Hotels, factories and warehouses move linen and parts in totes, and staff lose hours pushing carts along corridors. They need a shelved mobile robot that takes four loaded totes to a door by itself, shows people what it is doing, and returns to its charging station.

It works indoors among untrained people, on dry or freshly mopped floors, and drinks will be spilled on it. It must stay put on a ramp when switched off, yet staff must be able to push it aside after a fault. Emergency stops to ISO 13850 must be in reach from every side. A robot that has run flat must be back at work within five minutes, without tools.

The maker builds sheet-metal equipment. It can't pay for steel press tools at this volume, and two people with hand tools do the final assembly.

| Need | Target or limit |
|---|---|
| Payload | 120 kg, at most 60 kg on a shelf |
| Totes | four, 352 x 522 mm over the handles, 260 high, filled to 300; all unloaded from the side |
| Speed | 1 m/s |
| Floors | 5 degree ramps, 10 mm sills, 35 mm lift gaps |
| Turning on the spot | in a 1.2 m corridor |
| Size, at most | 1,050 x 700 x 1,450 mm |
| Mass without load | at most 105 kg |
| Running time | 8 h at 72 W average, 48 V |
| Touch screen | centre 1.0 to 1.3 m high; stands a push or pull of 200 N |
| Existing charging station | 54.6 V, 5 A; contact strips 86 and 119 mm above the floor |
| Volume | 1,000 a year |
| Production cost | at most 4,500 euro |

The designer's answer:

**What the ramp asks**

I size the drive at the limits: 105 kg of robot and 120 kg of load, 225 kg together. On 5 degrees that pulls back with 225 x 9.81 x sin 5° = 192 N. Rolling resistance at 2% adds 44 N. On a 165 mm tyre this is 236 x 0.0825 = 19.5 N m, or 9.7 N m a wheel. Parked, the brakes must hold 15.9 N m.

**Totes crosswise, two by two**

Two totes end to end measure 1,044 mm, which uses up the permitted length and leaves no room for a screen. One tote on each of four levels would exceed the height. So two stand side by side across the robot, on two levels: 704 mm of totes in the 711 mm between mast and rear posts. Either comes out sideways once they are pushed together toward the mast. The levels are 387 mm apart, with 361 mm clear over a shelf.

The rack is 20 mm aluminium profile. Slot connectors alone would carry the shelves by friction, so 5 mm dowels carry each side rail in its posts. The upper two levels are screwed to the mast against sway.

**Keeping the drive wheels on the floor**

To turn on the spot, the drive wheels belong in the middle, with castors at the corners. On a rigid frame this fails at the foot of a ramp: the front castors stand 367 x tan 5° = 32 mm up, and the drive wheels hang 16 mm in the air. Sprung drive wheels would follow, but lose force just where they extend, and their force doesn't grow with the load.

I join each drive wheel and front castor by a steel rocker. Its pivot lies 210 mm ahead of the axle and 137 mm behind the trailing castor's contact, so the wheel gets 137/347 = 39% of the pivot's load, full or empty. At the ramp's foot the rocker tilts 5.0 degrees and the frame 1.8, so it turns 3.2; rubber buffers stop it at 3.3. A pin and two bronze bushes a side cost less than springs and dampers.

Even with all 225 kg on the pivots, a front castor carries 225 x 0.605 / 2 = 68 kg. The bought twin-wheel castors are rated at 80.

**Wheels that contain their motors**

A geared motor beside each wheel would reach into the 376 mm between the chassis webs, where the electronics lie. A direct-drive hub motor fits inside the tyre. It gives 12 N m rated and 25 peak against the 9.7 needed, and 117 rpm gives 1 m/s.

The fixed axle is 42CrMo4, 17 mm in diameter and 14 across the flats at its clamp, with an 8 mm bore for the leads. A wheel load of 510 N acts 55 mm from its clamp: 28 N m, about 70 MPa at the flats. Two 6003 bearings carry the rim, with 0.2 mm of float so that the cover screws don't load them.

A spring-applied 12 N m brake on each rocker closes without power: 24 N m against 15.9. A switch behind the battery hatch lifts both brakes straight from the pack, past boards and stop buttons.

**A chassis without press tools**

A pressed pan is ruled out. Floor, webs, bulkheads and top plate are flat 4 mm laser blanks, located for welding by tabs in slots. The pivot pins' seats are reamed after welding, because heat moves them. The shelf over the rear castors is 20 mm thick, and three more blanks of that plate are welded in between these castors, as ballast.

The covers are seen and touched, and need seats for lights, panel and hatch. At 1,000 a year ABS mouldings pay for their tools. Skirt and wheel arch each serve two places, which saves two moulds. The die-cast motor covers are turned only at their seats. Mast and rack are sawn extrusions.

**A screen that people lean on**

The 52 x 88 mm aluminium mast stands at the front, clear of the totes. A push of 200 N at the screen's centre acts 947 mm above its foot: 189 N m, and a ninth more at the screen's upper edge. The 6 mm deck alone would flex, so a 10 mm steel foot under it leads the couple into two rows of posts 51 mm apart: 189 / 0.051 / 2 = 1.9 kN a post. Two ribs below pass it into the chassis. A bent 5 mm steel bracket holds the head, leaning back 30 degrees.

**Seeing, stopping and staying dry**

One lidar would be blind behind. Two with 270 degrees each stand at opposite corners, in the 37 mm gap between shell and deck rim. Stop buttons sit on the mast, at the front left corner and at the rear right. With the safety edges they report to a safety controller that removes torque, opens the contactor and closes the brakes. From 1 m/s the brakes' 0.13 g takes 0.39 m on the level, and up to 112 J / (291 - 192) N = 1.1 m down a ramp if the tyres grip, so the lidars must become safety scanners that stop it before contact; room, price and the stopping distance on a mopped ramp are open.

Bulkheads are shut up to 123 mm above the floor against spray from the castors. The opening over the electronics has an 8 mm lip and a lid on a foam gasket. Head leads run inside the mast; motor and brake leads have slack for the rockers.

**Eight hours and a fresh pack**

A 48 V, 12 Ah pack holds 576 Wh: 8 h at 72 W. Computers, sensors, screen, safety parts and held brakes take 51 W, so 21 W remain for driving, lights and losses. The 4.3 kg pack slides out sideways after a magnetic hatch and a quarter-turn latch.

**Assembly and service**

Rockers, wheels and castors go onto the welded chassis first, then the loaded electronics tray. Shells and covers follow, then the deck with its mast, the head and the rack. Bearings, hubs and stators can't be pressed in with hand tools, so wheels and rockers must come ready-pressed; the rest is to be tried by two people. For service the lowest shelf panel tilts out, and the lid under it opens 404 x 268 mm over fuse and plugs.

**Check against the brief**

- Payload: 120 kg, 60 on a shelf: met by calculation, load test to follow. A shelf's 590 N puts about 90 MPa on its dowels and 36 on its side rails; either metal bears 170.
- Totes: met; 361 mm clear for 300.
- Speed: met, 1 m/s at the motors' 117 rpm.
- Ramps: met for torque. Less than 0.1 degree is left at the buffers, so the rockers' travel is to be tested; if short, the arms' horns must be lower. Grip is to be tested: I estimate that the tyres need a friction of up to 0.47, and with the ballast named below 0.47 x 225 / 213 = 0.50, which a mopped ramp may not give. The tyres need a tread and rubber proven there.
- Sills: missed from a standstill. Both front castors square against 10 mm need about 740 N; the motors give 606 at most. At 1 m/s there are 112 J for a lift of about 8 J; to be tested, with the 35 mm gap. It must take sills at a run; has the buyer room for that?
- Turning: met, 0.97 m.
- Size: met, 925 x 621 x 1,282 mm. Hung 12 mm further forward, the head would stand 7 mm ahead of the bumper and touch a wall first. As it is, it stays 5 mm behind, more than the 3.5 mm hollow of the safety edge.
- Mass: open. The sum of all pieces is 104 kg with 13 kg of ballast, but leads, plugs and paint aren't in it. I estimate them at 1 kg, which brings the robot to the limit. The top panel, which carries no tote, is 3 mm thick: at 6 mm it would add 1.8 kg and pass the limit. Nothing is left for heavier scanners, so their mass is open too: what they add must be cut out of the chassis blanks. The robot is to be weighed.
- Running time: not shown. 576 Wh is just 8 h x 72 W, without reserve for ageing or cut-off; the pack needs 3.5 Ah cells in place of 3 Ah, and is then to be tested. Laden cruising alone takes about 44 W at the wheels, so it can't drive all the time.
- Screen: met for height, 1,166 mm. The structure carries 200 N by calculation: with 14 kN in their M8 screws, the joints at the posts stay shut to 300 N, still to be tested. Without ballast, I estimate that the empty robot would lift its rear castors at a forward pull of 134 N. The thick castor shelf and the three plates add 13 kg, or 127 N, 0.57 m behind the pivots. That is worth 127 x 0.57 / 1.08 = 67 N at the screen, and brings the pull to 201 N. That has no margin for my estimate, so 200 N isn't shown. The sum is to be redone with the measured centre of mass, sideways too, and the pull tested; a shortfall forward needs weight moved back, as none can be added, and one sideways needs the castors further apart.
- Charging station: met for height and rating, strips at 86 and 119 mm. The rear safety edge stands 2.5 mm further out than the strips, so docking is to be tested; unless the station's contacts reach that far, the contact block must stand further out.
- Emergency stops: missed. Three are placed, but two sit 84 mm above the floor; they must move up the rear rack posts to hand height. Holders clear of the totes, and a way for the leads through the deck that keeps spills out, are to be worked out. Reach and ISO 13850 are then to be assessed.
- Parked on a ramp: met for torque, 24 N m against 15.9; grip as above.
- Pushing aside: met on the level, where 44 N rolls it laden, while the pack has some charge; a flat one must be swapped first. Missed on a ramp, where it would roll off: the switch must only arm a button at the rack, which lifts the brakes while it is held. Its place and leads are to be worked out with those of the stop buttons.
- Five minutes without tools: to be tested.
- Mopping and spills: to be tested.
- Volume: the processes suit 1,000 a year.
- Cost: not costed; all pieces and the safety scanners must be priced against 4,500 euro before release. Passive rockers, tool-free chassis blanks and shared moulds serve it.

The pivots lie ahead of the front totes' middle. With all 120 kg in those totes, I estimate that the rear castors would lift at 0.28 g without the ballast, and later with it; the brakes give 291 N / 225 kg = 0.13 g. The motors' peak of 606 N would come to 0.27 g, so the drive must be set to brake with 400 N at most, or 0.18 g.

The safety scanners, the larger cells, the proven tyres, the raised stop buttons and the release button at the rack aren't yet in the model that follows; they hold up its release, and so does the buyer's answer on sills.

design.py (build123d, millimetres) builds the pieces and their assembly, and ends with product, the parts list, where each made piece names the folder of its shop programs. Its other words: bodies: what moves as one, the first standing still; joins: how the copies of a body hold; joints: a tree, each at 0 in the pose drawn; stops: copies that meet at the end of a range; rolls: how it runs on the floor; cables: drawn only; order: each copy with the way it comes from, and how far; show: about six seconds of the product at work; along: threaded on before the wire is fixed; carries: the load of its use; yearly: how many are made in a year; spec: the ratings, loads, sizes and flows of such a product; drives: what moves each axis; tools: tool points with their payload. Part 1 of 4:

FILE: design.py
"""Heavy-load courier robot: two braked hub-motor wheels on rockers, four castors, a mast with a touch screen and a two-level rack.

The robot's front is -x and its left side -y. The origin is on the floor under the middle of the drive axle.
"""
import functools
import math

from build123d import *


SIDES = (-1, 1)  # left, right
UP = (Align.CENTER, Align.CENTER, Align.MIN)
DOWN = (Align.CENTER, Align.CENTER, Align.MAX)
CLEAR = {3: 3.4, 4: 4.5, 5: 5.5, 6: 6.6, 8: 9}  # clearance holes, ISO 273
PITCH = {3: 0.5, 4: 0.7, 5: 0.8, 6: 1, 8: 1.25}
SINK = 2.24  # a countersink's mouth, in screw diameters, ISO 10642
EDGE = 0.5  # the lead-in chamfer of turned ends and bores
DRAFT = 1
SLOPE = math.tan(math.radians(DRAFT))

# Base in plan: straight sides, round corners and bowed ends
BODY_X, BODY_Y, BOW_R, CORNER_R = 454, 302, 900, 145
CORNER_Y = BODY_Y - CORNER_R
CORNER_X = math.sqrt((BOW_R - CORNER_R) ** 2 - CORNER_Y**2) - (BOW_R - BODY_X)

# Shells, skirts and covers
WALL, COVER_WALL, INLAY = 3.5, 2.5, 2
SEAM, SKIRT_GAP, INLAY_GAP, ARCH_GAP = 0.3, 0.8, 0.4, 0.8
SKIRT_Z, SHELL_Z, SHOULDER_Z, BROW_Z, LEDGE_Z, CROWN_Z = 24, 46, 153, 163, 168, 208
LEDGE_IN, FLANGE_IN = 32, 46
BUMPER_OUT, BUMPER_END = 8.5, 125
CROWN_X, CROWN_Y, CROWN_R, COVER_GAP = 340, 248, 105, 12
CROWN_CUT = [(-CROWN_X, 120), (-287, 214)]
SERVICE_X, SERVICE_Y, SERVICE_R = (-242, 162), 134, 12  # the opening to the electronics, through deck and covers
UPSTAND, UPSTAND_WALL = 8, 2.8  # the lip round that opening, which keeps water on the covers out of it
COVER_SCREWS = [(x, s * y) for x, y in ((-412, 72), (-272, 263), (-128, 263)) for s in SIDES]
SKIRT_SCREWS = [(x, s * y) for x, y in ((-433, 45), (-280, 282), (-125, 282)) for s in SIDES]
EDGE_LEAD = (-185, 41)  # x and z of the notch in a skirt for its safety edge's lead
ARCH_Z, ARCH_R, ARCH_WALL, ARCH_LIP, ARCH_Y, ARCH_BACK = 85, 98, 2.5, 2.5, 232, 3
ARCH_SCREWS = [(-55, 135), (55, 135)]
PANEL = [(160, 64), (186, 122), (195, 131), (199, 150), (164, 159)]  # half of its outline, y and z
BROW = [(164, 170), (215, 145)]
CAMERA_Y, CAMERA_Z, SCOOP_X = 102, 139, -439
# What wraps round a corner: its two heights, where it ends there on the bow and on the side (from the corner's centre), and its radius
LENS_FRONT = (131, 150), (41, 44), (28, 7), 3
LENS_REAR = (136, 150), (61.5, 47.5), (61.5, 47.5), 3
CUP = (64, 104), (77, 77), (77, 77), 19.5
FACET, FACET_DEPTH = ((40, 119), (38, 56), (17, 17), 8), 0.7  # the sunk face under each front light
BEVEL_H, BEVEL_DEEP = 6, 1.4  # the slope under each light
LEDGE = 2  # of the seats that the panel, lenses, stop cups and hatch lie in
LIGHT_R, LIGHT_Z, LIGHT_PITCH, LIGHT_SHIFT = 112, 142, 76, 10
LIGHT_BOARD, BOARD_T = (90, 14), 1.6
STOP_Z, CUP_WELL, STOP_SHIFT, CUP_R = sum(CUP[0]) / 2, (46, 29.2), -8, 135
HATCH_X, HATCH_Z = (178, 344), (52, 137)
MAGNETS, FINGER_NOTCH, HATCH_GUARD = [(190, 94), (327, 123)], (30, 4), (312, 86)
DOCK_W, DOCK_Z, DOCK_OUT = 64, (74, 132), 4
LIDAR_AT, LIDAR_D, LIDAR_EAR, LIDAR_COLLAR = (-342, 213), 44, 33, (68, 7)
BUTTON_AT = (-347, -217)

# Chassis
PLATE, FLOOR_Z, TOP_Z = 4, 27, 158
WEB_Y, WEB_X, BULKHEAD_X = 188, 303, 295
TAB, TAB_PLAY = 30, 0.3
WEB_TABS, BULKHEAD_TABS = (-250, -60, 150), (-40, 40)
SHELF_Z, SHELF_T, SHELF_X = 100, 20, 412  # so thick as ballast
BALLAST_X, BALLAST_Y, BALLASTS = (BULKHEAD_X + PLATE, 422), 70, 3  # the plates between the rear castors, as thick as the shelf
SHELF_SCREWS = [(390, -25), (390, 25)]
GUSSET = [(WEB_X, 50), (350, 84), (395, 92), (395, SHELF_Z), (WEB_X, SHELF_Z)]  # under the rear castors' shelf
CASTOR_AT, CASTOR_D, CASTOR_TRAIL, CASTOR_HOLES, CASTOR_PLATE = (367, 140), 75, 20, (50, 72), 4
STAY_X, STAY_TOP, STAY_FOOT, STAY_TAB, STAY_PLAY = 140, 60, 30, (14, 26), 1
RIB_Y, RIB_X, RIB_TAB, RIB_SNIPE = 58, (-BULKHEAD_X, -255), 16, 6  # the two ribs under the mast's foot
TRAY_X, TRAY_Y, TRAY_T = (-247, 170), 170, 6
TRAY_SCREWS = [(x, s * 160) for x in (-237, -55, 160) for s in SIDES]

# Drive wheels. Along a wheel's own axis, 0 is the tyre's middle and + is outward
WHEEL_D, WHEEL_Y, TYRE_W = 165, 272, 46
AXLE_Z = WHEEL_D / 2
RING_D, COVER_D, BOLT_R, BOLTS, FLUTES = 128, 127, 57, 6, 10
HUB_FLANGE, CAP_Z, CAP_R, CAP_UNDER = 3.5, 36, (51, 41), 31.5
FLUTE_R, FLUTE_DEEP, FLUTE_RIB = (9, 39), (2.2, 1), 4
RIM_Z = {-1: -29, 1: TYRE_W / 2}  # the rotor ring's two faces
RING_BORE, MAGNET_BORE, STATOR_D, STACK, TEETH, POLES = 103, 96, 95, (-20, 20), 27, 30
BEARING, JOURNAL_PLAY, HOUSING_FIT, BEARING_FLOAT = (17, 35, 10), 0.01, 0.02, 0.2  # 6003
BEARING_Z, SEAL_D, SEAL_Z, SPIGOT = (-31, 20), 28, -43, 2.5
AXLE_END, FLATS_END, FLATS, LEAD_BORE, LEAD_Z = -77, -55, 14, 8, -10
COLLAR_D, SEAT_D, SEAT_FIT, SEAT_Z, KEY = 22, 20, 0.02, -5, (6, 16)
KEY_Z, WINDING = 5, 3.5
HALL_Z, HALL_R, HALL_SPAN, HALL_PEGS, HALL_PADS = -24, (24, 47), 100, (32.2, 40), (4, 10)  # the pegs' radius and angle, and the two teeth with a pad
HALL_PLUG_R, HALL_PLUG_H, ENCODER_PLUG = 27.2, 4.25, 28
CODE_RING, CODE_PLAY, CODE_PILOT, CODE_GAP = (40, 54, 2), 0.03, 1.8, 0.8  # the encoder's ring, its play on its pilot, the pilot's length and the air gap
CODE_HEAD, CODE_PEG, CODE_PEG_PITCH, STATOR_WEB = (14, 10), (2, 3), 9, 4
BRAKE_D, BRAKE_FACE, BRAKE_BORE, BRAKE_PCD, BRAKE_THREAD, BRAKE_LEAD = 94, -35.5, 46, 83, 12, (30, 110)
DISC_D, DISC_T, DISC_PLAY, DRIVE_HEX = 70, 5, 0.2, 36

# Suspension. On each side a rocker carries the drive wheel and the front castor.
PIVOT_X, PIN_D, BUSH_D, BUSH_L, BUSH_FLANGE, HUB_D = -210, 16, 20, 15, 1.5, 30
ARM_T, ARM_LOW, NOSE_X, NOSE_LOW, LUG_Y, LUG_T, END_PLAY = 20, 68, -355, 80, 247, 8, 0.5
PILOT_D, BOSS_D, BOSS_T, PIN_FLATS = 12, 36, 6, (13, 7)  # the pin's seat in the web, and the flats for a spanner at its outer end
CAP_T, CAP_PITCH, CLAMP_GAP, SEAT_W = 12, 36, 0.4, 17.2
PAD, PAD_T = [(-402, 94), (-322, 94), (-322, 222), (-350, 222), (-402, 186)], 8
BUMP_BUFFER, HORN_W, ROCK = (25, 15), 22, 3.3
HORNS = (0, -300)
ARM_Y = WHEEL_Y + FLATS_END - ARM_T
ARM_MID = ARM_Y + ARM_T / 2
HUB_Y = WEB_Y + PLATE + END_PLAY + BUSH_FLANGE
HUB_L = LUG_Y - END_PLAY - BUSH_FLANGE - HUB_Y
PIN_L, PILOT_L = LUG_Y + LUG_T + 1 + PIN_FLATS[1] - WEB_Y - PLATE, PLATE + BOSS_T - 0.5
HORN_Z = [round(TOP_Z - BUMP_BUFFER[1] - (HORN_W / 2 - 3 + abs(x - PIVOT_X)) * math.sin(math.radians(ROCK)), 1) for x in HORNS]

# Battery bay
SHEET, BAY_X, BAY_W, BAY_Z, BAY_H, BAY_Y = 2, 245, 92, 56, 74, (-198, 278)
BAY_FLANGE = (178, 333)
BATTERY, BATTERY_PLAY = (90, 362, 73), 1
LATCH_AT, CHARGE_AT, CHARGE_HOLE, SOCKET_PITCH = (305, 104), (320, 73), 12.2, 44
LATCH_ARM, LATCH_W, LATCH_T, LATCH_TAB = (-26, 21), 18, 3, 16
LATCH_STOP = tuple(a + LATCH_W / 2 + 3.5 for a in LATCH_AT)  # the head of an M4 screw, which the latch meets when shut and when open
RELEASE_AT, RELEASE_HOLE, RELEASE_BODY, RELEASE_BUSH, RELEASE_THROW = (187, 116), 6.2, (13, 22, 14), (6, 9), 24  # the switch that lifts the brakes
BATTERY_END = BAY_Y[1] - BATTERY_PLAY - BATTERY[1]
SOCKET_Y = BATTERY_END - 16

# Electronics: the middle of each unit and the spacing of its screws
DRIVER_AT, DRIVER_HOLES = (100, 0), (70, 140)
COMPUTER_AT, COMPUTER_HOLES = (-170, 75), (130, 80)
POWER_AT, POWER_BOARD, POWER_HOLES, STANDOFF, STANDOFF_D = (-160, -80), (150, 100), (140, 90), 12, 4.2
POWER_PROPS, FUSE_AT = [(-4, -40), (-2, 42)], (48, -22)  # two more posts, in the rows of plugs; the peg of the fuse holder
POWER_PLUGS = {"battery": (66, -16), "drive": (66, 16), "precharge": (59, 43), "dock": (16, -43), "charge": (38, -43), "computer": (-58, 43), "signals": (-37, 44), "button": (-17, 44),
               "head": (-58, -43), "safety": (-39, -43), "driver logic": (-20, -43), **{f"light {k + 1}": (-69, 12 * k - 18) for k in range(4)}}
SAFETY_AT, SAFETY_PITCH, SAFETY_ROW = (-35, -76), 112, 12
SAFETY_PLUGS = {"front stop": (-1, -40), "front edge": (-1, -28), "mast stop": (-1, -4), "supply": (-1, 16), "computer": (-1, 36),  # row, and place along it
                "contactor": (1, -26), "driver": (1, -4), "rear edge": (1, 12), "rear stop": (1, 26), "brakes": (1, 40)}
CONTACTOR_AT, CONTACTOR_PITCH, CONTACTOR_STUDS, RESISTOR_AT, RESISTOR_PITCH = (100, -108), 54, 20, (100, 108), 80
IMU_AT, IMU_PITCH, SPEAKER_AT, SPEAKER_PITCH = (0, 0), 34, (-30, 110), 66
RELEASE_FUSE_AT, RELEASE_FUSE_PITCH = (26, -118), 38
ECONOMISER_AT, ECONOMISER_PITCH, ECONOMISER_ROW = (-15, 62), 58, 12
CAMERA, CAMERA_PITCH = (62, 20, 18), 52
TRAY_Z = FLOOR_Z + PLATE + TRAY_T
BRACKET_X, BRACKET_W, BRACKET_NECK, BRACKET_SHEET = (-378, -404, -434), 276, 140, 3
HANGER_SCREWS = [(-388, side * 50) for side in SIDES]

# Deck and mast
DECK_X, DECK_Y, DECK_R, DECK_Z, DECK_T, RIM = 448, 283, 133, 225, 6, (4, 14)
POST_FLATS, SIDE_POST, END_POST, WELD_NUT_HOLE = 19, (200, 204), (315, 75), 10.5
LID_LAP, GASKET_T, LID_SPACER = 15, 3, (4.3, 8, 2)  # the spacers set the squeeze of the gasket to a third
LID_X, LID_Y = (SERVICE_X[0] - LID_LAP / 2, SERVICE_X[1] + LID_LAP / 2), SERVICE_Y + LID_LAP / 2  # the line of the lid's screws
LID_SCREWS = [(LID_X[0] + k * (LID_X[1] - LID_X[0]) / 3, side * LID_Y) for k in range(4) for side in SIDES] + [(x, 0) for x in LID_X]
FOOT_X, FOOT_W, FOOT_T, FOOT_ROWS, HARNESS_X, HARNESS_W = (-424, -253), 190, 10, (-318, -267), -276, 36
FOOT_SCREWS = [(-385, side * 74) for side in SIDES]  # beside the mast, they tie the deck to the foot
FOOT_POSTS = [(x, side * END_POST[1]) for x in FOOT_ROWS for side in SIDES]
DECK_POSTS = [(END_POST[0], side * END_POST[1]) for side in SIDES] + [(a * SIDE_POST[0], b * SIDE_POST[1]) for a in SIDES for b in SIDES]
POSTS = FOOT_POSTS + DECK_POSTS
POST_L = DECK_Z - DECK_T - TOP_Z - PLATE
MAST_X, MAST, MAST_R, MAST_WALL, MAST_STOP_Z = -391, (52, 88), 16, 3, 829
PORTS, PORT_THREAD, ACCESS_D = (32, 68), 18, 32
MAST_SCREWS = [(s * 16, z) for z in (1050, 1085) for s in SIDES]
STOP_HOLE = 22.3  # IEC 60947-5-1 panel hole

# Head. Its own x is across, y up the screen and z out of the screen
HEAD_AT, LEAN, WEDGE, HEAD_DEPTH, HEAD_WALL = (-394.5, 0, 1166), 30, 4, 52, 2.5
HEAD_ROWS = [(0, 171, -125.5, 125.5, 9), (12, 175, -135.5, 137.5, 15), (30, 178.5, -140, 150.5, 24), (HEAD_DEPTH, 181, -141.5, 161, 32)]  # depth, width, foot, top, corner
FOOT_CORNERS = (9, 15, 20, 23)  # tighter than the upper corners so that the shell draws
GLASS, GLASS_ROOM, SCREEN, LCD = (166, 246, 2), 1.1, (157, 236), (143, 229, 5.5)
EYE_AT, EYE_D = (0, 147.5, -26), 18
HEAD_SCREWS = [(a * 78, b * 95) for a in SIDES for b in SIDES]
HEAD_JOINT, HEAD_CAMERA = 25, (-117, 28)
BRACKET_T, BRACKET_DEPTH, BRACKET_TOP, BRACKET_LEG, BRACKET_WIDTHS = 5, 45, 112, 90, (52, 104)
BRACKET_WING, BRACKET_FOOT = -10, -76  # where the two arms beside the leg begin and end
BRACKET_SCREWS = [(a * 38, y) for a in SIDES for y in (-66, 88)]
TABLET_Y, TABLET_HOLES, ANTENNAS = 62, (88, 70), [(-66, -30), (66, -30), (66, 40)]
HEAD = Plane(HEAD_AT, x_dir=(0, -1, 0), z_dir=(-math.cos(math.radians(LEAN)), 0, math.sin(math.radians(LEAN))))
HEAD_BACK = Plane((0, 0, -HEAD_DEPTH)).rotated((-WEDGE, 0, 0))

RACK_X, RACK_L, RACK_W, RACK_H, PROFILE, PANEL_T, TOP_PANEL_T = -20, 775, 545, 800, 20, 6, 3
LEVELS = tuple(DECK_Z + k * (RACK_H - PANEL_T - PROFILE) // 2 for k in range(3))
CROSS_X, FOOT_BOLT_Y, FOOT_BOLT_WELL = (-348, 337), 150, 10
SLOT_OPEN, SLOT_LIP, SLOT_W, SLOT_DEEP, CORNER_ROUND = 6.2, 1.8, 11, 6.1, 9
CONNECTOR_LEG, CONNECTOR_T, CONNECTOR_SCREW = 25, 4, 15
DOWEL, DOWEL_OUT, DOWEL_PLAY = (5, 24), 10, 0.1  # pressed into each end of a side rail, it carries the rail in its post
RAIL_L, CROSS_L, RACK_POST_L = RACK_L - 2 * PROFILE, RACK_W - 2 * PROFILE, RACK_H - PANEL_T
RAIL_Y = (RACK_W - PROFILE) / 2
MAST_BACK = MAST_X + MAST[0] / 2
NOTCH_X = MAST_BACK + 4
TIE_Y, RIVET_NUT, RIVET_FLANGE = 22, (7, 12), (10, 1)  # the rack is tied to the mast at its two upper levels
TIES = [(side * TIE_Y, z + PROFILE / 2) for z in LEVELS[1:] for side in SIDES]
TIE_SPACER = 15, CROSS_X[0] - PROFILE / 2 - MAST_BACK - RIVET_FLANGE[1]

# Load
TOTE_X, TOTE_FOOT, TOTE_TOP, TOTE_H, TOTE_RIM = (-166, 206), (318, 464), (336, 478), 260, (352, 494)
TOTE_RIBS, LINEN = (41, 98, 143, 211), (290, 424, 288)


# ---------------------------------------------------------------- shared shapes


def half_outline(x, y, r, inset=0, end=0):
    """The front half of a plan with bowed ends and round corners, from the left side round to the right."""
    corner_y = y - r
    corner_x = math.sqrt((BOW_R - r) ** 2 - corner_y**2) - (BOW_R - x)
    bow, side = BOW_R - inset, y - inset
    meet_y = corner_y * bow / (BOW_R - r)
    meet_x = BOW_R - x - math.sqrt(bow**2 - meet_y**2)
    with BuildLine(mode=Mode.PRIVATE) as line:
        Line((-end, -side), (-corner_x, -side))
        RadiusArc((-corner_x, -side), (meet_x, -meet_y), r - inset)
        RadiusArc((meet_x, -meet_y), (meet_x, meet_y), bow)
        RadiusArc((meet_x, meet_y), (-corner_x, side), r - inset)
        Line((-corner_x, side), (-end, side))
    return line.wire()


def plan(inset=0, size=(BODY_X, BODY_Y, CORNER_R)):
    half = half_outline(*size, inset)
    return Face(Wire([*half.edges(), *half.rotate(Axis.Z, 180).edges()]))


def band(section, end=0, rounded=None):
    """A section of (inset, z) points, swept round the front half of the base. rounded: (point, radius)."""
    with BuildPart(mode=Mode.PRIVATE) as part:
        with BuildSketch(Plane.YZ.offset(-end)) as sketch:
            Polygon(*[(inset - BODY_Y, z) for inset, z in section], align=None)
            for (inset, z), radius in rounded or ():
                fillet(sketch.vertices().sort_by_distance((inset - BODY_Y, z, 0))[0], radius)
        sweep(path=half_outline(BODY_X, BODY_Y, CORNER_R, end=end))
    return part.part


def lean_in(z):
    return (z - SHELL_Z) * SLOPE


def both_sides(half):
    return [*half, *[(-a, b) for a, b in reversed(half)]]


def grid(spacing, at=(0, 0)):
    return [(at[0] + a * spacing[0] / 2, at[1] + b * spacing[1] / 2) for a in SIDES for b in SIDES]


def turned_round(points):
    """The points, and the same points on the other half of the base."""
    return [*points, *[(-x, -y) for x, y in points]]


def polygon(points, radius=0, grow=0):
    clockwise = sum(a[0] * b[1] - a[1] * b[0] for a, b in zip(points, [*points[1:], points[0]])) < 0
    with BuildSketch(mode=Mode.PRIVATE) as sketch:
        Polygon(*(points[::-1] if clockwise else points), align=None)
        if grow:
            offset(amount=grow, kind=Kind.INTERSECTION)
        if radius:
            fillet(sketch.vertices(), radius)
    return sketch.face()


def span(xs, ys, radius=0):
    return polygon([(xs[0], ys[0]), (xs[1], ys[0]), (xs[1], ys[1]), (xs[0], ys[1])], radius)


def prism(plane, face, start, stop):
    return Solid.extrude(plane.offset(start) * face, plane.z_dir * (stop - start))


def lathe(profile):
    """A solid of revolution about z, from (r, z) points."""
    return Solid.revolve(Plane.XZ * polygon(profile), 360, Axis.Z)


def holes(points, d):
    with Locations(*points):
        Circle(d / 2, mode=Mode.SUBTRACT)


def corner(side):
    """Looks outward along the diagonal of a front corner; its x runs to the right, its y is up."""
    return Plane((-CORNER_X, side * CORNER_Y, 0), x_dir=(-side, -1, 0), z_dir=(-1, side, 0))


FRONT = Plane((0, 0, 0), x_dir=(0, -1, 0), z_dir=(-1, 0, 0))
LEFT = Plane.XZ


# ---------------------------------------------------------------- shells and covers


@functools.cache
def hull(depth=0, brow=False):
    """The solid that lies depth under the skin of one shell: drafted side, round shoulder and sloping top."""

    def body(shoulder):
        rise = (LEDGE_Z - shoulder) / (LEDGE_IN - lean_in(shoulder))
        drop = depth * math.hypot(1, rise)
        knee = (lean_in(shoulder) + depth, shoulder + rise * depth - drop)
        foot = SHELL_Z - 3 * bool(depth)
        ledge = LEDGE_Z - COVER_WALL - depth
        inner = 100 + depth
        top = [(LEDGE_IN - depth, LEDGE_Z - drop - rise * depth), (LEDGE_IN - depth, ledge)]
        return band([(lean_in(foot) + depth, foot), knee, *top, (inner, ledge), (inner, foot)], rounded=[(knee, 4.5 - depth)])

    with BuildPart(mode=Mode.PRIVATE) as part:
        add(body(SHOULDER_Z))
        if brow:
            add(body(BROW_Z) & prism(FRONT, polygon(both_sides([(y - depth, z) for y, z in BROW])), 380, 480))
    return part.part


def skin(depth, start=0):
    """The layer of the shell's side that lies between start and depth."""
    low, high = SHELL_Z, BROW_Z
    return band([(lean_in(low) + start, low), (lean_in(high) + start, high), (lean_in(high) + depth, high), (lean_in(low) + depth, low)])


def wrap(sizes, side, grow=0):
    """The room of what wraps round a front corner. Its ends run along x and y, the way the mould's slides draw."""
    (low, high), bow_end, side_end, radius = sizes
    far, centre = CORNER_R + 60, (-CORNER_X, side * CORNER_Y, 0)
    with BuildPart(mode=Mode.PRIVATE) as part:
        for ends, across, mode in ((bow_end, Vector(0, side, 0), Mode.ADD), (side_end, Vector(-1, 0, 0), Mode.INTERSECT)):
            with BuildSketch(Plane(centre, x_dir=across, z_dir=across.cross(Vector(0, 0, 1)))):
                add(polygon([(ends[0], low), (far, low), (far, high), (ends[1], high)], radius + grow, grow))
            extrude(amount=CORNER_R + 20, both=True, mode=mode)
    return part.part


def panel_outline(grow=0):
    with BuildSketch(mode=Mode.PRIVATE) as sketch:
        add(polygon(both_sides(PANEL), grow=grow))
        fillet(sketch.vertices().group_by(Axis.Y)[0], 14 + grow)
    return sketch.face()


def hatch_outline(grow=0):
    return span((-HATCH_X[1] - grow, -HATCH_X[0] + grow), (HATCH_Z[0] - grow, HATCH_Z[1] + grow), 7 + grow)


def dock_outline(grow=0):
    return span((-DOCK_W / 2 - grow, DOCK_W / 2 + grow), (DOCK_Z[0] - grow, DOCK_Z[1] + grow), 6 + grow)


def arch_room(side, grow=ARCH_GAP):
    """The cone that a wheel arch takes up."""
    length = 100
    with BuildPart(mode=Mode.PRIVATE) as part:
        with Locations(Plane((0, side * ARCH_Y, ARCH_Z), z_dir=(0, side, 0))):
            radius = ARCH_R + grow - (BODY_Y - ARCH_Y) * SLOPE
            Cone(radius, radius + length * SLOPE, length, align=UP)
    return part.part


def wheel_opening(side):
    """What shells and skirts leave free round the lip of a wheel arch."""
    return arch_room(side, ARCH_LIP + ARCH_GAP)


def shell_seats(front, grow):
    """The rooms of the lenses, the stop cup and the panel or hatch that lie in a shell."""
    seats = [wrap(LENS_FRONT if front else LENS_REAR, side, grow) for side in SIDES] + [wrap(CUP, -1, grow)]
    return [*seats, prism(FRONT, panel_outline(grow), 415, 485) if front else prism(LEFT, hatch_outline(grow), 275, 345)]


def facet(side):
    """What is sunk in under a front light: deepest beside the panel, and running out toward the side."""
    low, high = SHELL_Z - 2, FACET[0][1] + 2
    with BuildPart(mode=Mode.PRIVATE) as part:
        add(wrap(FACET, side))
        with Locations(corner(side).location * Pos(-side * 1.3, low) * Rot(-90, 0, 0)):
            Cone(CORNER_R + 0.5, CORNER_R - lean_in(high) - FACET_DEPTH, high - low, align=UP, rotation=(0, 0, 90), mode=Mode.SUBTRACT)
    return part.part


def bevel(sizes, side):
    """The slope that leads in to a light from below."""
    (low, _), bow_end, side_end, radius = sizes
    foot = low - BEVEL_H
    wedge = band([(lean_in(foot) - 0.2, foot - 1), (lean_in(low) + BEVEL_DEEP, low), (-2, low), (-2, foot - 1)])
    return wedge & wrap(((foot - radius, low + radius), *[(end + 2 * BEVEL_H, end) for end, _ in (bow_end, side_end)], radius), side)


def shell(front):
    with BuildPart() as part:
        add(hull(0, front))
        add([bevel(LENS_FRONT if front else LENS_REAR, side) for side in SIDES], mode=Mode.SUBTRACT)
        if front:
            add([facet(side) for side in SIDES], mode=Mode.SUBTRACT)
        add(hull(WALL, front), mode=Mode.SUBTRACT)
        add(prism(Plane.XY, plan(FLANGE_IN), SHELL_Z, LEDGE_Z), mode=Mode.SUBTRACT)
        for side in SIDES:
            add(wheel_opening(side), mode=Mode.SUBTRACT)
        for grow, depth in ((INLAY_GAP, INLAY), (-LEDGE, WALL + 2)):
            for seat in shell_seats(front, grow):
                add(seat & skin(depth, -2), mode=Mode.SUBTRACT)
        if not front:
            add(prism(FRONT, dock_outline(1), 440, 470), mode=Mode.SUBTRACT)
        with Locations(*[(x, y, LEDGE_Z) for x, y in COVER_SCREWS]):
            Cylinder(CLEAR[4] / 2 + 0.25, 10, align=DOWN, mode=Mode.SUBTRACT)
    return part.part


def make_front_shell():
    return shell(True)


def make_rear_shell():
    return shell(False)


def scoop(side, wall=0):
    """The hollow in the front panel that a camera looks out of."""
    with BuildPart(mode=Mode.PRIVATE) as part:
        for x, ys, zs in ((SCOOP_X + wall, (CAMERA_Y - 23, CAMERA_Y + 25), (CAMERA_Z - 9, CAMERA_Z + 8)), (-BODY_X, (CAMERA_Y - 31, CAMERA_Y + 75), (CAMERA_Z - 36, CAMERA_Z + 10))):
            with BuildSketch(FRONT.offset(-x)):
                add(span(sorted((-side * (ys[0] - wall), -side * (ys[1] + 1.5 * wall))), (zs[0] - wall, zs[1] + wall), 7 + wall + (SCOOP_X + wall - x) / 2))
        loft()
    return part.part


def make_front_panel():
    with BuildPart() as part:
        add(skin(INLAY) & prism(FRONT, panel_outline(), 415, 470))
        for side in SIDES:
            add(scoop(side, INLAY) & skin(30, INLAY / 2))
            add(scoop(side), mode=Mode.SUBTRACT)
        with BuildSketch(FRONT.offset(430)):
            with Locations(*[(side * CAMERA_Y, CAMERA_Z) for side in SIDES]):
                SlotOverall(40, 12)
        extrude(amount=-SCOOP_X - 430, mode=Mode.SUBTRACT)
    return part.part


def light_place(side, front):
    """The face of a light board, which carries its lamps toward the lens."""
    return corner(side).location * Pos(-side * LIGHT_SHIFT * front, LIGHT_Z, LIGHT_R)


def lens_bosses(side, front):
    with BuildPart(mode=Mode.PRIVATE) as part:
        with Locations(light_place(side, front)):
            with GridLocations(LIGHT_PITCH, 0, 2, 1):
                Cone(2.2, 2.55, 34, align=UP)
                Cone(0.92, 0.8, 8, align=UP, mode=Mode.SUBTRACT)
        add(skin(INLAY / 2, -20), mode=Mode.SUBTRACT)
    return part.part


def lens(sizes, side, front):
    with BuildPart() as part:
        add(skin(INLAY) & wrap(sizes, side))
        add(lens_bosses(side, front))
    return part.part


def make_left_lens():
    return lens(LENS_FRONT, -1, True)


def make_right_lens():
    with BuildPart() as part:
        add(make_left_lens())
        mirror(about=Plane.XZ, mode=Mode.REPLACE)
    return part.part


def make_rear_lens():
    return lens(LENS_REAR, -1, False)


def cup_well(wall=0):
    with BuildPart(mode=Mode.PRIVATE) as part:
        with BuildSketch(corner(-1).offset(CUP_R - wall)):
            with Locations((0, STOP_Z)):
                SlotOverall(*[size + 2 * wall for size in CUP_WELL])
        extrude(amount=16, taper=-2)
    return part.part


def make_stop_cup():
    with BuildPart() as part:
        add(skin(INLAY) & wrap(CUP, -1))
        add(cup_well(INLAY) & skin(30, INLAY / 2))
        add(cup_well(), mode=Mode.SUBTRACT)
        with Locations(corner(-1).location * Pos(STOP_SHIFT, STOP_Z, CUP_R)):
            Cylinder(STOP_HOLE / 2, INLAY, align=DOWN, mode=Mode.SUBTRACT)
    return part.part


def hatch_bosses():
    with BuildPart(mode=Mode.PRIVATE) as part:
        with Locations(*[LEFT.location * Pos(-x, z, BAY_Y[1]) for x, z in MAGNETS]):
            Cone(5.1, 5.4, 26, align=UP)
            Cylinder(4.05, 3, align=UP, mode=Mode.SUBTRACT)
            Cone(3.7, 3.4, 26, align=UP, mode=Mode.SUBTRACT)
        with Locations(LEFT.location * Pos(-HATCH_GUARD[0], HATCH_GUARD[1], BAY_Y[1] + LATCH_T + 2)):  # meets the tab of an open latch, and keeps a shut one shut
            Cone(4, 4.3, 21, align=UP)
            Cone(2.7, 2.4, 21, align=UP, mode=Mode.SUBTRACT)
        add(skin(INLAY / 2, -20), mode=Mode.SUBTRACT)
    return part.part


def make_hatch():
    with BuildPart() as part:
        add(skin(INLAY) & prism(LEFT, hatch_outline(), 275, 310))
        add(hatch_bosses())
        label = span((-HATCH_X[1] + 12, -HATCH_X[0] - 12), (HATCH_Z[0] + 4, HATCH_Z[0] + 46), 2)
        add(skin(0.4, -1) & prism(LEFT, label, 275, 310), mode=Mode.SUBTRACT)
        with BuildSketch(LEFT.offset(275)):  # a notch for the fingernail
            with Locations((-sum(HATCH_X) / 2, HATCH_Z[0])):
                RectangleRounded(FINGER_NOTCH[0], 2 * FINGER_NOTCH[1], 3)
        extrude(amount=35, mode=Mode.SUBTRACT)
    return part.part


def make_skirt():
    top, flange = SHELL_Z - SKIRT_GAP, FLOOR_Z
    with BuildPart() as part:
        add(band([(lean_in(SKIRT_Z), SKIRT_Z), (lean_in(top), top), (WALL - 0.5, top), (WALL - 0.2, flange), (12, flange), (12.1, SKIRT_Z)]))
        with BuildSketch(Plane.XY.offset(SKIRT_Z)):
            with Locations(*SKIRT_SCREWS):
                Circle(14)
        extrude(amount=flange - SKIRT_Z, taper=DRAFT)
        for side in SIDES:
            add(wheel_opening(side), mode=Mode.SUBTRACT)
        x, z = EDGE_LEAD
        add(prism(LEFT, polygon([(x - 2.5, z - 3), (x + 2.5, z - 3), (x + 3, SHELL_Z), (x - 3, SHELL_Z)]), BODY_Y - 8, BODY_Y + 2), mode=Mode.SUBTRACT)
        with Locations(*[(x, y, flange) for x, y in SKIRT_SCREWS]):
            Hole(CLEAR[4] / 2 + 0.25)
    return part.part


def make_bumper():
    """A pressure-sensitive edge: a hollow rubber strip round a ribbon switch."""
    low, high = SKIRT_Z + 1, SHELL_Z - 1
    with BuildPart() as part:
        nose = [(-BUMPER_OUT, low), (-BUMPER_OUT, high)]
        add(band([(lean_in(low), low), *nose, (lean_in(high), high)], BUMPER_END, [(point, 7) for point in nose]))
        add(band([(-2.5, low + 6), (-6, low + 6), (-6, high - 6), (-2.5, high - 6)], BUMPER_END + 3), mode=Mode.SUBTRACT)
    return part.part


def arch_bosses(wall=0):
    """The tubes that carry a wheel arch on the chassis web; with wall, the wells in them."""
    foot = WEB_Y + PLATE + ARCH_BACK * bool(wall)
    with BuildPart(mode=Mode.PRIVATE) as part:
        with Locations(*[Plane((x, foot, z), z_dir=(0, 1, 0)) for x, z in ARCH_SCREWS]):
            Cone(7 - wall, 7.6 - wall, ARCH_Y + ARCH_BACK - foot, align=UP)
    return part.part


ARCH_RIM = [(BODY_Y - lean_in(SKIRT_Z), SKIRT_Z), (BODY_Y - lean_in(SHOULDER_Z), SHOULDER_Z), (BODY_Y - LEDGE_IN, LEDGE_Z), (BODY_Y - 44, 184)]
ARCH_SIDE = [(ARCH_Y - 1, SKIRT_Z + 4), (BODY_Y - 3, SKIRT_Z + 3 * math.tan(math.radians(2.5))), *ARCH_RIM, (ARCH_Y - 1, ARCH_RIM[-1][1])]  # behind a land for the gate the feet rise, where the mould's halves shut


def make_wheel_arch():
    with BuildPart() as part:
        add(arch_room(1, 0))
        lip = ARCH_RIM[:3]
        add(arch_room(1, ARCH_LIP) & prism(Plane.YZ, polygon([*lip, *[(y - dy, z - dz) for (y, z), (dy, dz) in zip(lip, ((ARCH_WALL, 0), (ARCH_WALL, 1.5), (0, 2.8)))][::-1]]), -120, 120))
        add(arch_room(1, -ARCH_WALL).moved(Pos(0, ARCH_BACK, 0)), mode=Mode.SUBTRACT)
        with BuildSketch(Plane.YZ):
            Polygon(*ARCH_SIDE, align=None)
        extrude(amount=120, both=True, mode=Mode.INTERSECT)
        add(arch_bosses())
        add(arch_bosses(2.3), mode=Mode.SUBTRACT)
        with BuildSketch(Plane.XZ):
            with Locations((0, 47)):
                SlotCenterToCenter(94, BRAKE_D + 8, rotation=90)
            with Locations(*ARCH_SCREWS):
                Circle(CLEAR[4] / 2)
        extrude(amount=-ARCH_Y - ARCH_BACK, mode=Mode.SUBTRACT)
    return part.part


def crown(wall=0):
    """The raised middle of a top cover. One corner is cut back and that side runs in toward it, so that the lidar sees along the whole flank."""
    points = [(20, -CROWN_Y), (-CROWN_X, -CROWN_Y), *CROWN_CUT, (20, CROWN_Y)]
    foot = LEDGE_Z - COVER_WALL - 1
    with BuildPart(mode=Mode.PRIVATE) as part:
        with BuildSketch(Plane.XY.offset(foot)) as sketch:
            add(polygon(points, grow=-wall))
            for point, radius in zip(points[1:4], (CROWN_R, 40, 30)):
                fillet(sketch.vertices().sort_by_distance((*point, 0))[0], radius - wall)
        extrude(amount=CROWN_Z - wall - foot, dir=(0, 0, 1))
        draft(part.faces().filter_by(Plane.XY, reverse=True), Plane.XY.offset(foot), 3)
    return part.part


def lidar_collar(wall=0):
    """The raised ring round a lidar."""
    r, high = LIDAR_COLLAR[0] / 2 - wall, LIDAR_COLLAR[1] + COVER_WALL - wall
    with BuildPart(mode=Mode.PRIVATE) as part:
        with Locations((*LIDAR_AT, LEDGE_Z - COVER_WALL)):
            Cone(r, r - high / 10, high, align=UP)
        fillet(part.edges().sort_by(Axis.Z)[-1], 3 - wall)
    return part.part


def service_opening(grow=0):
    return span((SERVICE_X[0] - grow, SERVICE_X[1] + grow), (-SERVICE_Y - grow, SERVICE_Y + grow), SERVICE_R + grow)


def top_cover(front):
    way, turn = (1, 0) if front else (-1, 180)
    with BuildPart() as part:
        add(prism(Plane.XY, plan(LEDGE_IN + SEAM), LEDGE_Z - COVER_WALL, LEDGE_Z))
        add([crown(), lidar_collar()])
        add([crown(COVER_WALL), lidar_collar(COVER_WALL)], mode=Mode.SUBTRACT)
        with BuildSketch(Plane.XY.offset(CROWN_Z)):
            add(service_opening(UPSTAND_WALL), rotation=turn)
        extrude(amount=UPSTAND, taper=DRAFT)
        with BuildSketch(Plane.XY.offset(CROWN_Z - COVER_WALL)):
            add(service_opening(), rotation=turn)
        extrude(amount=COVER_WALL + UPSTAND, taper=-DRAFT, mode=Mode.SUBTRACT)
        split(bisect_by=Plane((-COVER_GAP / 2, 0, LEDGE_Z), z_dir=(1, 0, SLOPE)), keep=Keep.BOTTOM)
        for side in SIDES:
            add(arch_room(side), mode=Mode.SUBTRACT)
        with BuildSketch(Plane.XY.offset(TOP_Z)):
            with Locations(*COVER_SCREWS):
                Circle(CLEAR[4] / 2 + 0.25)
            with Locations(*[(way * x, y) for x, y in POSTS if way * x < 0]):
                Circle(POST_FLATS / 2 + 3)
            with Locations(LIDAR_AT):
                Circle(LIDAR_D / 2 + 1.5)
            if front:
                with Locations(BUTTON_AT):
                    Circle(9.6)
                with Locations((HARNESS_X - 16, 0)):
                    RectangleRounded(44, HARNESS_W, 8)
        extrude(amount=60, mode=Mode.SUBTRACT)
    return part.part


def make_front_cover():
    return top_cover(True)


def make_rear_cover():
    return top_cover(False)


# ---------------------------------------------------------------- deck, mast and head


RACK_SCREWS = [(x, side * FOOT_BOLT_Y) for x in CROSS_X for side in SIDES]
MAST_PORTS = grid(PORTS, (MAST_X, 0))
FOOT_HOLES = {6: MAST_PORTS, 8: FOOT_POSTS}
DECK_SINKS = {6: DECK_POSTS + FOOT_SCREWS, 8: FOOT_POSTS}


def make_deck():
    """Outside the mast and the sealed lid, a screw fills each of its holes."""
    with BuildPart() as part:
        with BuildSketch():
            add(plan(size=(DECK_X, DECK_Y, DECK_R)))
            holes(MAST_PORTS, CLEAR[6])
            holes(RACK_SCREWS, 5)
            add(service_opening(), mode=Mode.SUBTRACT)
            holes(LID_SCREWS, 4)
            with Locations((MAST_X + 3, 0)):
                RectangleRounded(36, 40, 8, mode=Mode.SUBTRACT)
        extrude(amount=DECK_T)
        for size, points in DECK_SINKS.items():
            with Locations(*[(x, y, DECK_T) for x, y in points]):
                CounterSinkHole(CLEAR[size] / 2, SINK * size / 2, counter_sink_angle=90)
    return part.part


def lid_outline():
    return span((SERVICE_X[0] - LID_LAP, SERVICE_X[1] + LID_LAP), (-SERVICE_Y - LID_LAP, SERVICE_Y + LID_LAP), LID_LAP / 2)


def make_service_lid():
    with BuildPart() as part:
        with BuildSketch():
            add(lid_outline())
            holes(LID_SCREWS, CLEAR[4] + 0.5)
        extrude(amount=SHEET)
    return part.part


def make_lid_gasket():
    """Self-adhesive closed-cell EPDM foam, at its free thickness. Its holes hold the spacers."""
    with BuildPart() as part:
        with BuildSketch():
            add(lid_outline())
            add(service_opening(), mode=Mode.SUBTRACT)
            holes(LID_SCREWS, LID_SPACER[1])
        extrude(amount=GASKET_T)
    return part.part


def make_deck_rim():
    with BuildPart() as part:
        with BuildSketch(Plane.YZ.offset(-SEAM)):
            add(span((-DECK_Y, RIM[0] - DECK_Y), (0, RIM[1])))
        sweep(path=half_outline(DECK_X, DECK_Y, DECK_R, end=SEAM))
    return part.part


def make_mast_foot():
    """Ties the mast to two rows of posts, which take a push on the head as a couple; at 14 kN their M8 screws keep the joints shut to 300 N. The harness runs in its slot."""
    with BuildPart() as part:
        with BuildSketch():
            add(polygon([(FOOT_X[0], -52), (MAST_X, -FOOT_W / 2), (FOOT_X[1], -FOOT_W / 2), (FOOT_X[1], FOOT_W / 2), (MAST_X, FOOT_W / 2), (FOOT_X[0], 52)], 10))
            add(span((MAST_X - 15, HARNESS_X), (-HARNESS_W / 2, HARNESS_W / 2), 6), mode=Mode.SUBTRACT)
            for size, points in FOOT_HOLES.items():
                holes(points, CLEAR[size])
            holes(FOOT_SCREWS, 6)
        extrude(amount=FOOT_T)
    return part.part


def mast_section():
    with BuildSketch(mode=Mode.PRIVATE) as sketch:
        RectangleRounded(*MAST, MAST_R)
        RectangleRounded(MAST[0] - 2 * MAST_WALL, MAST[1] - 2 * MAST_WALL, MAST_R - MAST_WALL, mode=Mode.SUBTRACT)
        with Locations(*grid(PORTS)):
            Circle(5.5)
        fillet([v for v in sketch.vertices() if any(abs(math.dist((v.X, v.Y), p) - 5.5) < 0.01 for p in grid(PORTS))], 1)
        holes(grid(PORTS), 5)
    return sketch.face()


def mast_top():
    """The back of the head, in the mast's own frame."""
    return Plane(Pos(-MAST_X, 0, -DECK_Z) * HEAD.location * HEAD_BACK.offset(-HEAD_WALL - 0.2).location)


def make_mast():
    with BuildPart() as part:
        extrude(mast_section(), 950)
        split(bisect_by=mast_top(), keep=Keep.BOTTOM)
        with Locations(*grid(PORTS)):
            Cylinder(3, PORT_THREAD, align=UP, mode=Mode.SUBTRACT)
        with BuildSketch(Plane.YZ):
            with Locations((0, MAST_STOP_Z - DECK_Z)):
                Circle(STOP_HOLE / 2)
        extrude(amount=-MAST[0], mode=Mode.SUBTRACT)
        with BuildSketch(Plane.YZ):
            with Locations((0, MAST_STOP_Z - DECK_Z)):
                Circle(ACCESS_D / 2)
            with Locations(*[(y, z - DECK_Z) for y, z in MAST_SCREWS]):
                Circle(CLEAR[5] / 2)
            with Locations(*[(y, z - DECK_Z) for y, z in TIES]):
                Circle(RIVET_NUT[0] / 2)
        extrude(amount=MAST[0], mode=Mode.SUBTRACT)
    return part.part


def head_outline(row, inset=0, foot_inset=0, top_inset=0):
    _, width, foot, top, radius = HEAD_ROWS[row]
    with BuildSketch(mode=Mode.PRIVATE) as sketch:
        add(span((inset - width / 2, width / 2 - inset), (foot + foot_inset, top - top_inset)))
        fillet(sketch.vertices().group_by(Axis.Y)[0], FOOT_CORNERS[row] - inset)
        fillet(sketch.vertices().group_by(Axis.Y)[-1], radius - inset)
    return sketch.face()


@functools.cache
def head_body(wall=0):
    """The head's outside, flaring from the screen to the back; with wall, the room in it."""
    with BuildPart(mode=Mode.PRIVATE) as part:
        for row, (depth, *_) in enumerate(HEAD_ROWS):
            thick = wall * (1.5 - 0.5 * depth / HEAD_DEPTH)
            past = 0.5 * bool(wall) * (depth == HEAD_DEPTH)
            with BuildSketch(Plane((0, 0, -depth - past)).rotated((-WEDGE * depth / HEAD_DEPTH, 0, 0))):
                add(head_outline(row, wall, thick, 1.2 * wall))
        loft()
    return part.part


EYE = Plane(EYE_AT).rotated((-90 + LEAN, 0, 0))  # level, on top of the head


def head_bosses():
    with BuildPart(mode=Mode.PRIVATE) as part:
        with Locations(*[(x, y, -HEAD_JOINT) for x, y in HEAD_SCREWS]):
            Cone(3, 3.35, HEAD_JOINT - GLASS[2] - 1, align=UP)
            Cone(1.2, 1.02, 20, align=UP, mode=Mode.SUBTRACT)
    return part.part


def head_slot():
    """The slot under the screen, for the camera that watches the floor, and its scooped mouth."""
    with BuildPart(mode=Mode.PRIVATE) as part:
        for start, length, flare, size in ((126, 10, DRAFT, (68, 9)), (135, 60, 35, (67.6, 8.6))):
            with BuildSketch(Plane.XZ.offset(start)):
                with Locations((0, 11 - HEAD_CAMERA[1])):
                    SlotOverall(*size)
            extrude(amount=length, taper=-flare)
    return part.part


def reader_pad():
    """The shallow pad on the head's right side that marks the card reader."""
    with BuildPart(mode=Mode.PRIVATE) as part:
        with BuildSketch(Plane((-88.5, 20, -29)).rotated((0, -85.5, 0))):
            RectangleRounded(24, 66, 6)
        extrude(amount=50, taper=-3)
    return part.part


def eye_boss():
    with BuildPart(mode=Mode.PRIVATE) as part:
        with BuildSketch(EYE.offset(-4.4)):
            Circle(24)
        with BuildSketch(EYE.offset(0.8)):
            Ellipse(20, 14)  # narrower from front to back so that the shell draws
        loft()
    return part.part

def head_moulding():
    with BuildPart() as part:
        add(head_body())
        add(eye_boss())
        add(split(head_body(HEAD_WALL), Plane.XY.offset(-GLASS[2] - HEAD_WALL), Keep.BOTTOM, mode=Mode.PRIVATE), mode=Mode.SUBTRACT)
        add(head_bosses())
        with BuildSketch():
            RectangleRounded(GLASS[0] + 2 * GLASS_ROOM, GLASS[1] + 2 * GLASS_ROOM, 7.5)
        extrude(amount=-GLASS[2], mode=Mode.SUBTRACT)
        with BuildSketch():
            RectangleRounded(LCD[0] + 2, LCD[1] + 2, 2)
        extrude(amount=-6, mode=Mode.SUBTRACT)
        add(head_slot(), mode=Mode.SUBTRACT)
        add(reader_pad(), mode=Mode.SUBTRACT)
    return part.part


def make_head_shell():
    with BuildPart() as part:
        add(head_moulding())
        with Locations(EYE):
            Cylinder(EYE_D / 2, 16, mode=Mode.SUBTRACT)
    return part.part


def back_bosses():
    """What stands on the inside of the head's back: screw tubes, pads for the bracket and posts for the camera."""
    with BuildPart(mode=Mode.PRIVATE) as part:
        with Locations(*[(x, y, -HEAD_JOINT) for x, y in HEAD_SCREWS]):
            Cone(5.6, 4.8, 45, align=DOWN)
        with Locations(*[(x, y, -BRACKET_DEPTH) for x, y in BRACKET_SCREWS]):
            Cone(7, 6.6, 20, align=DOWN)
        with Locations(*[(side * CAMERA_PITCH / 2, HEAD_CAMERA[0], -HEAD_CAMERA[1]) for side in SIDES]):
            Cone(3.4, 3, 24, align=DOWN)
            Cone(1.05, 1.2, 16, align=DOWN, mode=Mode.SUBTRACT)
        split(bisect_by=HEAD_BACK.offset(-1))
    return part.part


def back_wells():
    """What is sunk in from the outside of the head's back: screw wells and the opening to the mast."""
    with BuildPart(mode=Mode.PRIVATE) as part:
        for points, depth, well, hole in ((HEAD_SCREWS, HEAD_JOINT, 3.1, 3.2), (BRACKET_SCREWS, BRACKET_DEPTH, 4.3, CLEAR[4])):
            with Locations(*[(x, y, -depth - HEAD_WALL) for x, y in points]):
                Cone(well + 0.8, well, 45, align=DOWN)
                Cylinder(hole / 2, HEAD_WALL, align=UP)
        add(prism(Plane.XY, span((-29, 29), (-100, -32), 2), -70, -40))
    return part.part


def make_head_back():
    with BuildPart() as part:
        with BuildSketch(HEAD_BACK):
            add(head_outline(-1))
        extrude(amount=-HEAD_WALL, taper=WEDGE + DRAFT)
        chamfer(part.faces().sort_by(Axis(HEAD_BACK.origin, HEAD_BACK.z_dir))[0].edges(), 1)
        add(back_bosses())
        add(back_wells(), mode=Mode.SUBTRACT)
    return part.part


def make_display_glass():
    with BuildPart() as part:
        with BuildSketch():
            RectangleRounded(*GLASS[:2], 7.5 - GLASS_ROOM)
        extrude(amount=-GLASS[2])
        Box(*LCD[:2], GLASS[2] + LCD[2], align=DOWN)
        Box(*SCREEN, 0.6, align=DOWN, mode=Mode.SUBTRACT)
    return part.part


def make_display_screen():
    with BuildPart() as part:
        Box(*SCREEN, 0.6, align=DOWN)
    return part.part


# ---------------------------------------------------------------- rack and load


def t_slot(closed=False):
    """The slot in the +y face of a 20 x 20 profile, slot 6."""
    half = PROFILE / 2
    lip, floor = half - SLOT_LIP, half - SLOT_DEEP
    cavity = [(SLOT_W / 2 - 2.7, floor), (SLOT_W / 2, floor + 2.7), (SLOT_W / 2, lip)]
    return polygon(both_sides(cavity if closed else [*cavity, (SLOT_OPEN / 2, lip), (SLOT_OPEN / 2, half + 1)]))


def rail_section():
    """Slots above, below and on the inner side; the outer side, -x, is closed and has a fine line."""
    with BuildSketch(mode=Mode.PRIVATE) as sketch:
        RectangleRounded(PROFILE, PROFILE, 1)
        for angle in (0, 90, 180, 270):
            add(t_slot(closed=angle == 90).rotate(Axis.Z, angle), mode=Mode.SUBTRACT)
        add(polygon([(-PROFILE / 2 - 0.5, -1), (-PROFILE / 2 + 0.5, 0), (-PROFILE / 2 - 0.5, 1)]), mode=Mode.SUBTRACT)
        Circle(2.1, mode=Mode.SUBTRACT)
    return sketch.face()


def post_section():
    """Slots in the +x and +y faces; the outer corner is round."""
    with BuildSketch(mode=Mode.PRIVATE) as sketch:
        Rectangle(PROFILE, PROFILE)
        outer, *others = sketch.vertices().sort_by_distance((-PROFILE, -PROFILE, 0))
        fillet(others, 1)
        fillet(sketch.vertices().sort_by_distance(outer)[0], CORNER_ROUND)
        for angle in (0, 270):
            add(t_slot().rotate(Axis.Z, angle), mode=Mode.SUBTRACT)
        with Locations((-2.2, -2.2)):
            Circle(4.5, mode=Mode.SUBTRACT)
    return sketch.face()


DOWEL_HEIGHTS, DOWEL_SEAT = [z - DECK_Z + PROFILE / 2 for z in LEVELS], DOWEL[1] - DOWEL_OUT


def make_rack_post():
    with BuildPart() as part:
        extrude(post_section(), RACK_POST_L)
        with Locations(*[Plane((PROFILE / 2, 0, z), z_dir=(1, 0, 0)) for z in DOWEL_HEIGHTS]):
            Cylinder((DOWEL[0] + DOWEL_PLAY) / 2, DOWEL_OUT + 1, align=DOWN, mode=Mode.SUBTRACT)
    return part.part


def make_side_rail():
    with BuildPart() as part:
        extrude(rail_section(), RAIL_L / 2, both=True)
        with Locations(*[Plane((0, 0, end * RAIL_L / 2), z_dir=(0, 0, end)) for end in SIDES]):
            Cylinder(DOWEL[0] / 2, DOWEL_SEAT, align=DOWN, mode=Mode.SUBTRACT)
    return part.part


def make_cross_rail():
    with BuildPart() as part:
        extrude(rail_section(), CROSS_L / 2, both=True)
    return part.part


def bolted_rail(face, bolt_y):
    """A cross rail with two screw holes, whose heads lie in the slot on the given face."""
    with BuildPart() as part:
        extrude(rail_section(), CROSS_L / 2, both=True)
        with Locations(*[Plane(face * PROFILE / 2 + Vector(0, 0, side * bolt_y), z_dir=face) for side in SIDES]):
            CounterBoreHole(CLEAR[5] / 2, FOOT_BOLT_WELL / 2, SLOT_DEEP)
    return part.part


def make_foot_rail():
    return bolted_rail(Vector(0, 1, 0), FOOT_BOLT_Y)


def make_mast_rail():
    return bolted_rail(Vector(1, 0, 0), TIE_Y)


def rack_panel(notched, thick=PANEL_T):
    with BuildPart() as part:
        with BuildSketch() as sketch:
            RectangleRounded(RACK_L, RACK_W, CORNER_ROUND)
            add(span((-RACK_L, NOTCH_X - RACK_X), (-MAST[1] / 2 - 3, MAST[1] / 2 + 3), 14), mode=Mode.SUBTRACT)
            fillet([v for v in sketch.vertices().group_by(Axis.X)[0] if abs(v.Y) < MAST[1]], 12)
            if notched:
                with Locations(*grid((RACK_L, RACK_W))):
                    RectangleRounded(2 * PROFILE + 4, 2 * PROFILE + 4, 4.5, mode=Mode.SUBTRACT)
        extrude(amount=thick)
    return part.part


def make_shelf_panel():
    return rack_panel(True)


def make_top_panel():
    return rack_panel(False, TOP_PANEL_T)


def make_tote():
    def size(z, grow=0):
        return [a + (b - a) * z / TOTE_H + 2 * grow for a, b in zip(TOTE_FOOT, TOTE_TOP)]

    def body(grow, low, high):
        return Solid.make_loft([Pos(0, 0, z) * Wire.make_rect(*size(z, grow)) for z in (low, high)], True)

    with BuildPart() as part:
        add(body(0, 0, TOTE_H))
        for z in TOTE_RIBS:
            with BuildSketch(Plane.XY.offset(z)):
                RectangleRounded(*size(z, 7), 3)
            extrude(amount=3)
        with BuildSketch():
            with GridLocations(112, 0, 2, 1):
                Rectangle(3, TOTE_RIM[1])
            with GridLocations(0, 88, 1, 5):
                Rectangle(TOTE_RIM[0], 6)
        add(extrude(amount=TOTE_H, mode=Mode.PRIVATE) & body(6, 0, TOTE_H - 1))
        with BuildSketch(Plane.XY.offset(TOTE_H)):
            RectangleRounded(*TOTE_RIM, 4)
            add(polygon(both_sides([(45, -TOTE_RIM[1] / 2 - 14), (105, -TOTE_RIM[1] / 2), (105, TOTE_RIM[1] / 2), (45, TOTE_RIM[1] / 2 + 14)])))
        extrude(amount=-11)
        add(body(-2.5, 3, TOTE_H + 1), mode=Mode.SUBTRACT)
    return part.part


def make_linen():
    with BuildPart() as part:
        Box(*LINEN, align=UP)
        fillet(part.edges(), 24)
    return part.part


# ---------------------------------------------------------------- hub motors, along their own z


FLANGE_Z = {way: z + way * HUB_FLANGE for way, z in RIM_Z.items()}
OUTER_FLOOR, BOSS_END, BOSS_R = BEARING_Z[1] + BEARING[2], BEARING_Z[1] - CODE_PILOT, CODE_RING[0] / 2 + 2
CODE_TRACK = (CODE_RING[0] + CODE_RING[1]) / 4
CODE_PEGS = [(side * CODE_PEG_PITCH / 2, -CODE_TRACK) for side in SIDES]
SHOULDER = BEARING_Z[1] - BEARING_FLOAT  # of the axle, so that the covers' screws don't load the bearings
BOLT_CIRCLE = [(BOLT_R * math.cos(2 * math.pi * k / BOLTS), BOLT_R * math.sin(2 * math.pi * k / BOLTS)) for k in range(BOLTS)]
RING_THREAD, LEAD_END, KEY_DEEP, LEAD_BUSH = 10, LEAD_Z + 5, 3.5, (7.2, 9.5, 7)


def make_tyre():
    with BuildPart() as part:
        Cylinder(WHEEL_D / 2, TYRE_W)
        fillet(part.edges().filter_by(GeomType.CIRCLE), 11)
        Cylinder(RING_D / 2, TYRE_W, mode=Mode.SUBTRACT)
    return part.part


def make_rotor_ring():
    """The steel ring that closes the magnets' flux and carries the tyre."""
    with BuildPart() as part:
        add(ring(RING_BORE, RING_D, RIM_Z[-1], RIM_Z[1]))
        chamfer(part.edges().filter_by(GeomType.CIRCLE).sort_by(SortBy.RADIUS)[:2], EDGE)
        for end, align in ((RIM_Z[1], DOWN), (RIM_Z[-1], UP)):
            with Locations(*[(x, y, end) for x, y in BOLT_CIRCLE]):
                Cylinder(1.5, RING_THREAD, align=align, mode=Mode.SUBTRACT)
    return part.part


def spigot(way, stock=0):
    """The pilot of a hub cover in the rotor ring, as (r, z) from its inside round to the flange's rim. stock is what the casting has more."""
    r, tip, face = RING_BORE / 2 - 0.02 + stock, -SPIGOT, -stock
    return [(x, RIM_Z[way] + way * z) for x, z in ((r - stock - 2.8, tip), (r - 0.4, tip), (r, tip + 0.4), (r, face), (COVER_D / 2, face), (COVER_D / 2 - 0.08, HUB_FLANGE))]


def bearing_seat(floor, mouth, stock=0):
    """(r, z) from the seat's corner to the end of its lead-in. It is bored N7 for a 6003 bearing."""
    r, way = (BEARING[1] - HOUSING_FIT) / 2, math.copysign(1, mouth - floor)
    return [(r - 2 * stock, floor + way * stock), (r - stock, mouth - way * EDGE), (r + EDGE - stock, mouth)]


def code_seat(stock=0):
    """(r, z) from the end of the outer bearing's boss to its shoulder: the pilot that centres the encoder's ring, turned with the bearing's seat."""
    r, face = (CODE_RING[0] - CODE_PLAY) / 2 + stock, BEARING_Z[1] - stock
    return [(r - 0.3, BOSS_END), (r, BOSS_END + 0.3), (r, face), (BOSS_R, face)]


def outer_cover_profile(stock=0):
    floor, under = OUTER_FLOOR, CAP_UNDER
    return [(0, CAP_Z), (0, under), (SEAL_D / 2 + 0.8, under), (SEAL_D / 2 + 1, floor - stock), *bearing_seat(floor, BOSS_END, stock), *code_seat(stock), (BOSS_R + 0.5, under),
            (CAP_R[1] - 1.5, under), (RING_BORE / 2 - 3, RIM_Z[1] + 0.5), *spigot(1, stock), (CAP_R[0], FLANGE_Z[1]), (CAP_R[1], CAP_Z)]


def inner_cover_profile(stock=0):
    r, mouth = SEAL_D / 2, BEARING_Z[0] + BEARING[2]
    return [(r + EDGE, SEAL_Z), (r - 2 * stock, SEAL_Z + EDGE + 2 * stock), (r - stock, BEARING_Z[0] + stock), *bearing_seat(BEARING_Z[0], mouth, stock), (21, mouth), (21.4, RIM_Z[-1]),
            (RING_BORE / 2 - 3, RIM_Z[-1]), *spigot(-1, stock), (23.5, FLANGE_Z[-1]), (21.5, FLANGE_Z[-1] - 2), (17, FLANGE_Z[-1] - 2), (17, SEAL_Z)]


def flutes():
    """The dished face of the outer cover: pockets between ribs that run out from a round boss."""
    (near, far), (deep, shallow) = FLUTE_R, FLUTE_DEEP
    with BuildPart(mode=Mode.PRIVATE) as part:
        add(lathe([(near - 0.8, CAP_Z), (near, CAP_Z - deep), (far - 0.4, CAP_Z - shallow), (far, CAP_Z)]))
        with BuildSketch(Plane.YZ):
            add(polygon(both_sides([(FLUTE_RIB / 2, CAP_Z - deep), (FLUTE_RIB / 2 - 0.6, CAP_Z)])))
        rib = extrude(amount=far + 1, mode=Mode.PRIVATE)
        with PolarLocations(0, FLUTES, 90):
            add(rib, mode=Mode.SUBTRACT)
    return part.part


def inner_cover_body(stock=0):
    """The inner cover, with the hexagon that drives the brake's disc."""
    with BuildPart(mode=Mode.PRIVATE) as part:
        with BuildSketch(Plane.XY.offset(FLANGE_Z[-1] - 2)):
            RegularPolygon(DRIVE_HEX / 2, 6, major_radius=False)
        extrude(amount=SEAL_Z - FLANGE_Z[-1] + 2, taper=DRAFT)
        chamfer(part.faces().sort_by(Axis.Z)[0].edges(), EDGE)
        Cylinder(16.5, 2 * -SEAL_Z, mode=Mode.SUBTRACT)
        add(lathe(inner_cover_profile(stock)))
    return part.part


def make_outer_cover():
    with BuildPart() as part:
        add(lathe(outer_cover_profile()))
        add(flutes(), mode=Mode.SUBTRACT)
        with Locations(*[(x, y, FLANGE_Z[1]) for x, y in BOLT_CIRCLE]):
            CounterSinkHole(CLEAR[3] / 2, SINK * 3 / 2, counter_sink_angle=90)
    return part.part


def make_inner_cover():
    with BuildPart() as part:
        add(inner_cover_body())
        with Locations(*[Plane((x, y, FLANGE_Z[-1]), z_dir=(0, 0, -1)) for x, y in BOLT_CIRCLE]):
            CounterSinkHole(CLEAR[3] / 2, SINK * 3 / 2, counter_sink_angle=90)
    return part.part
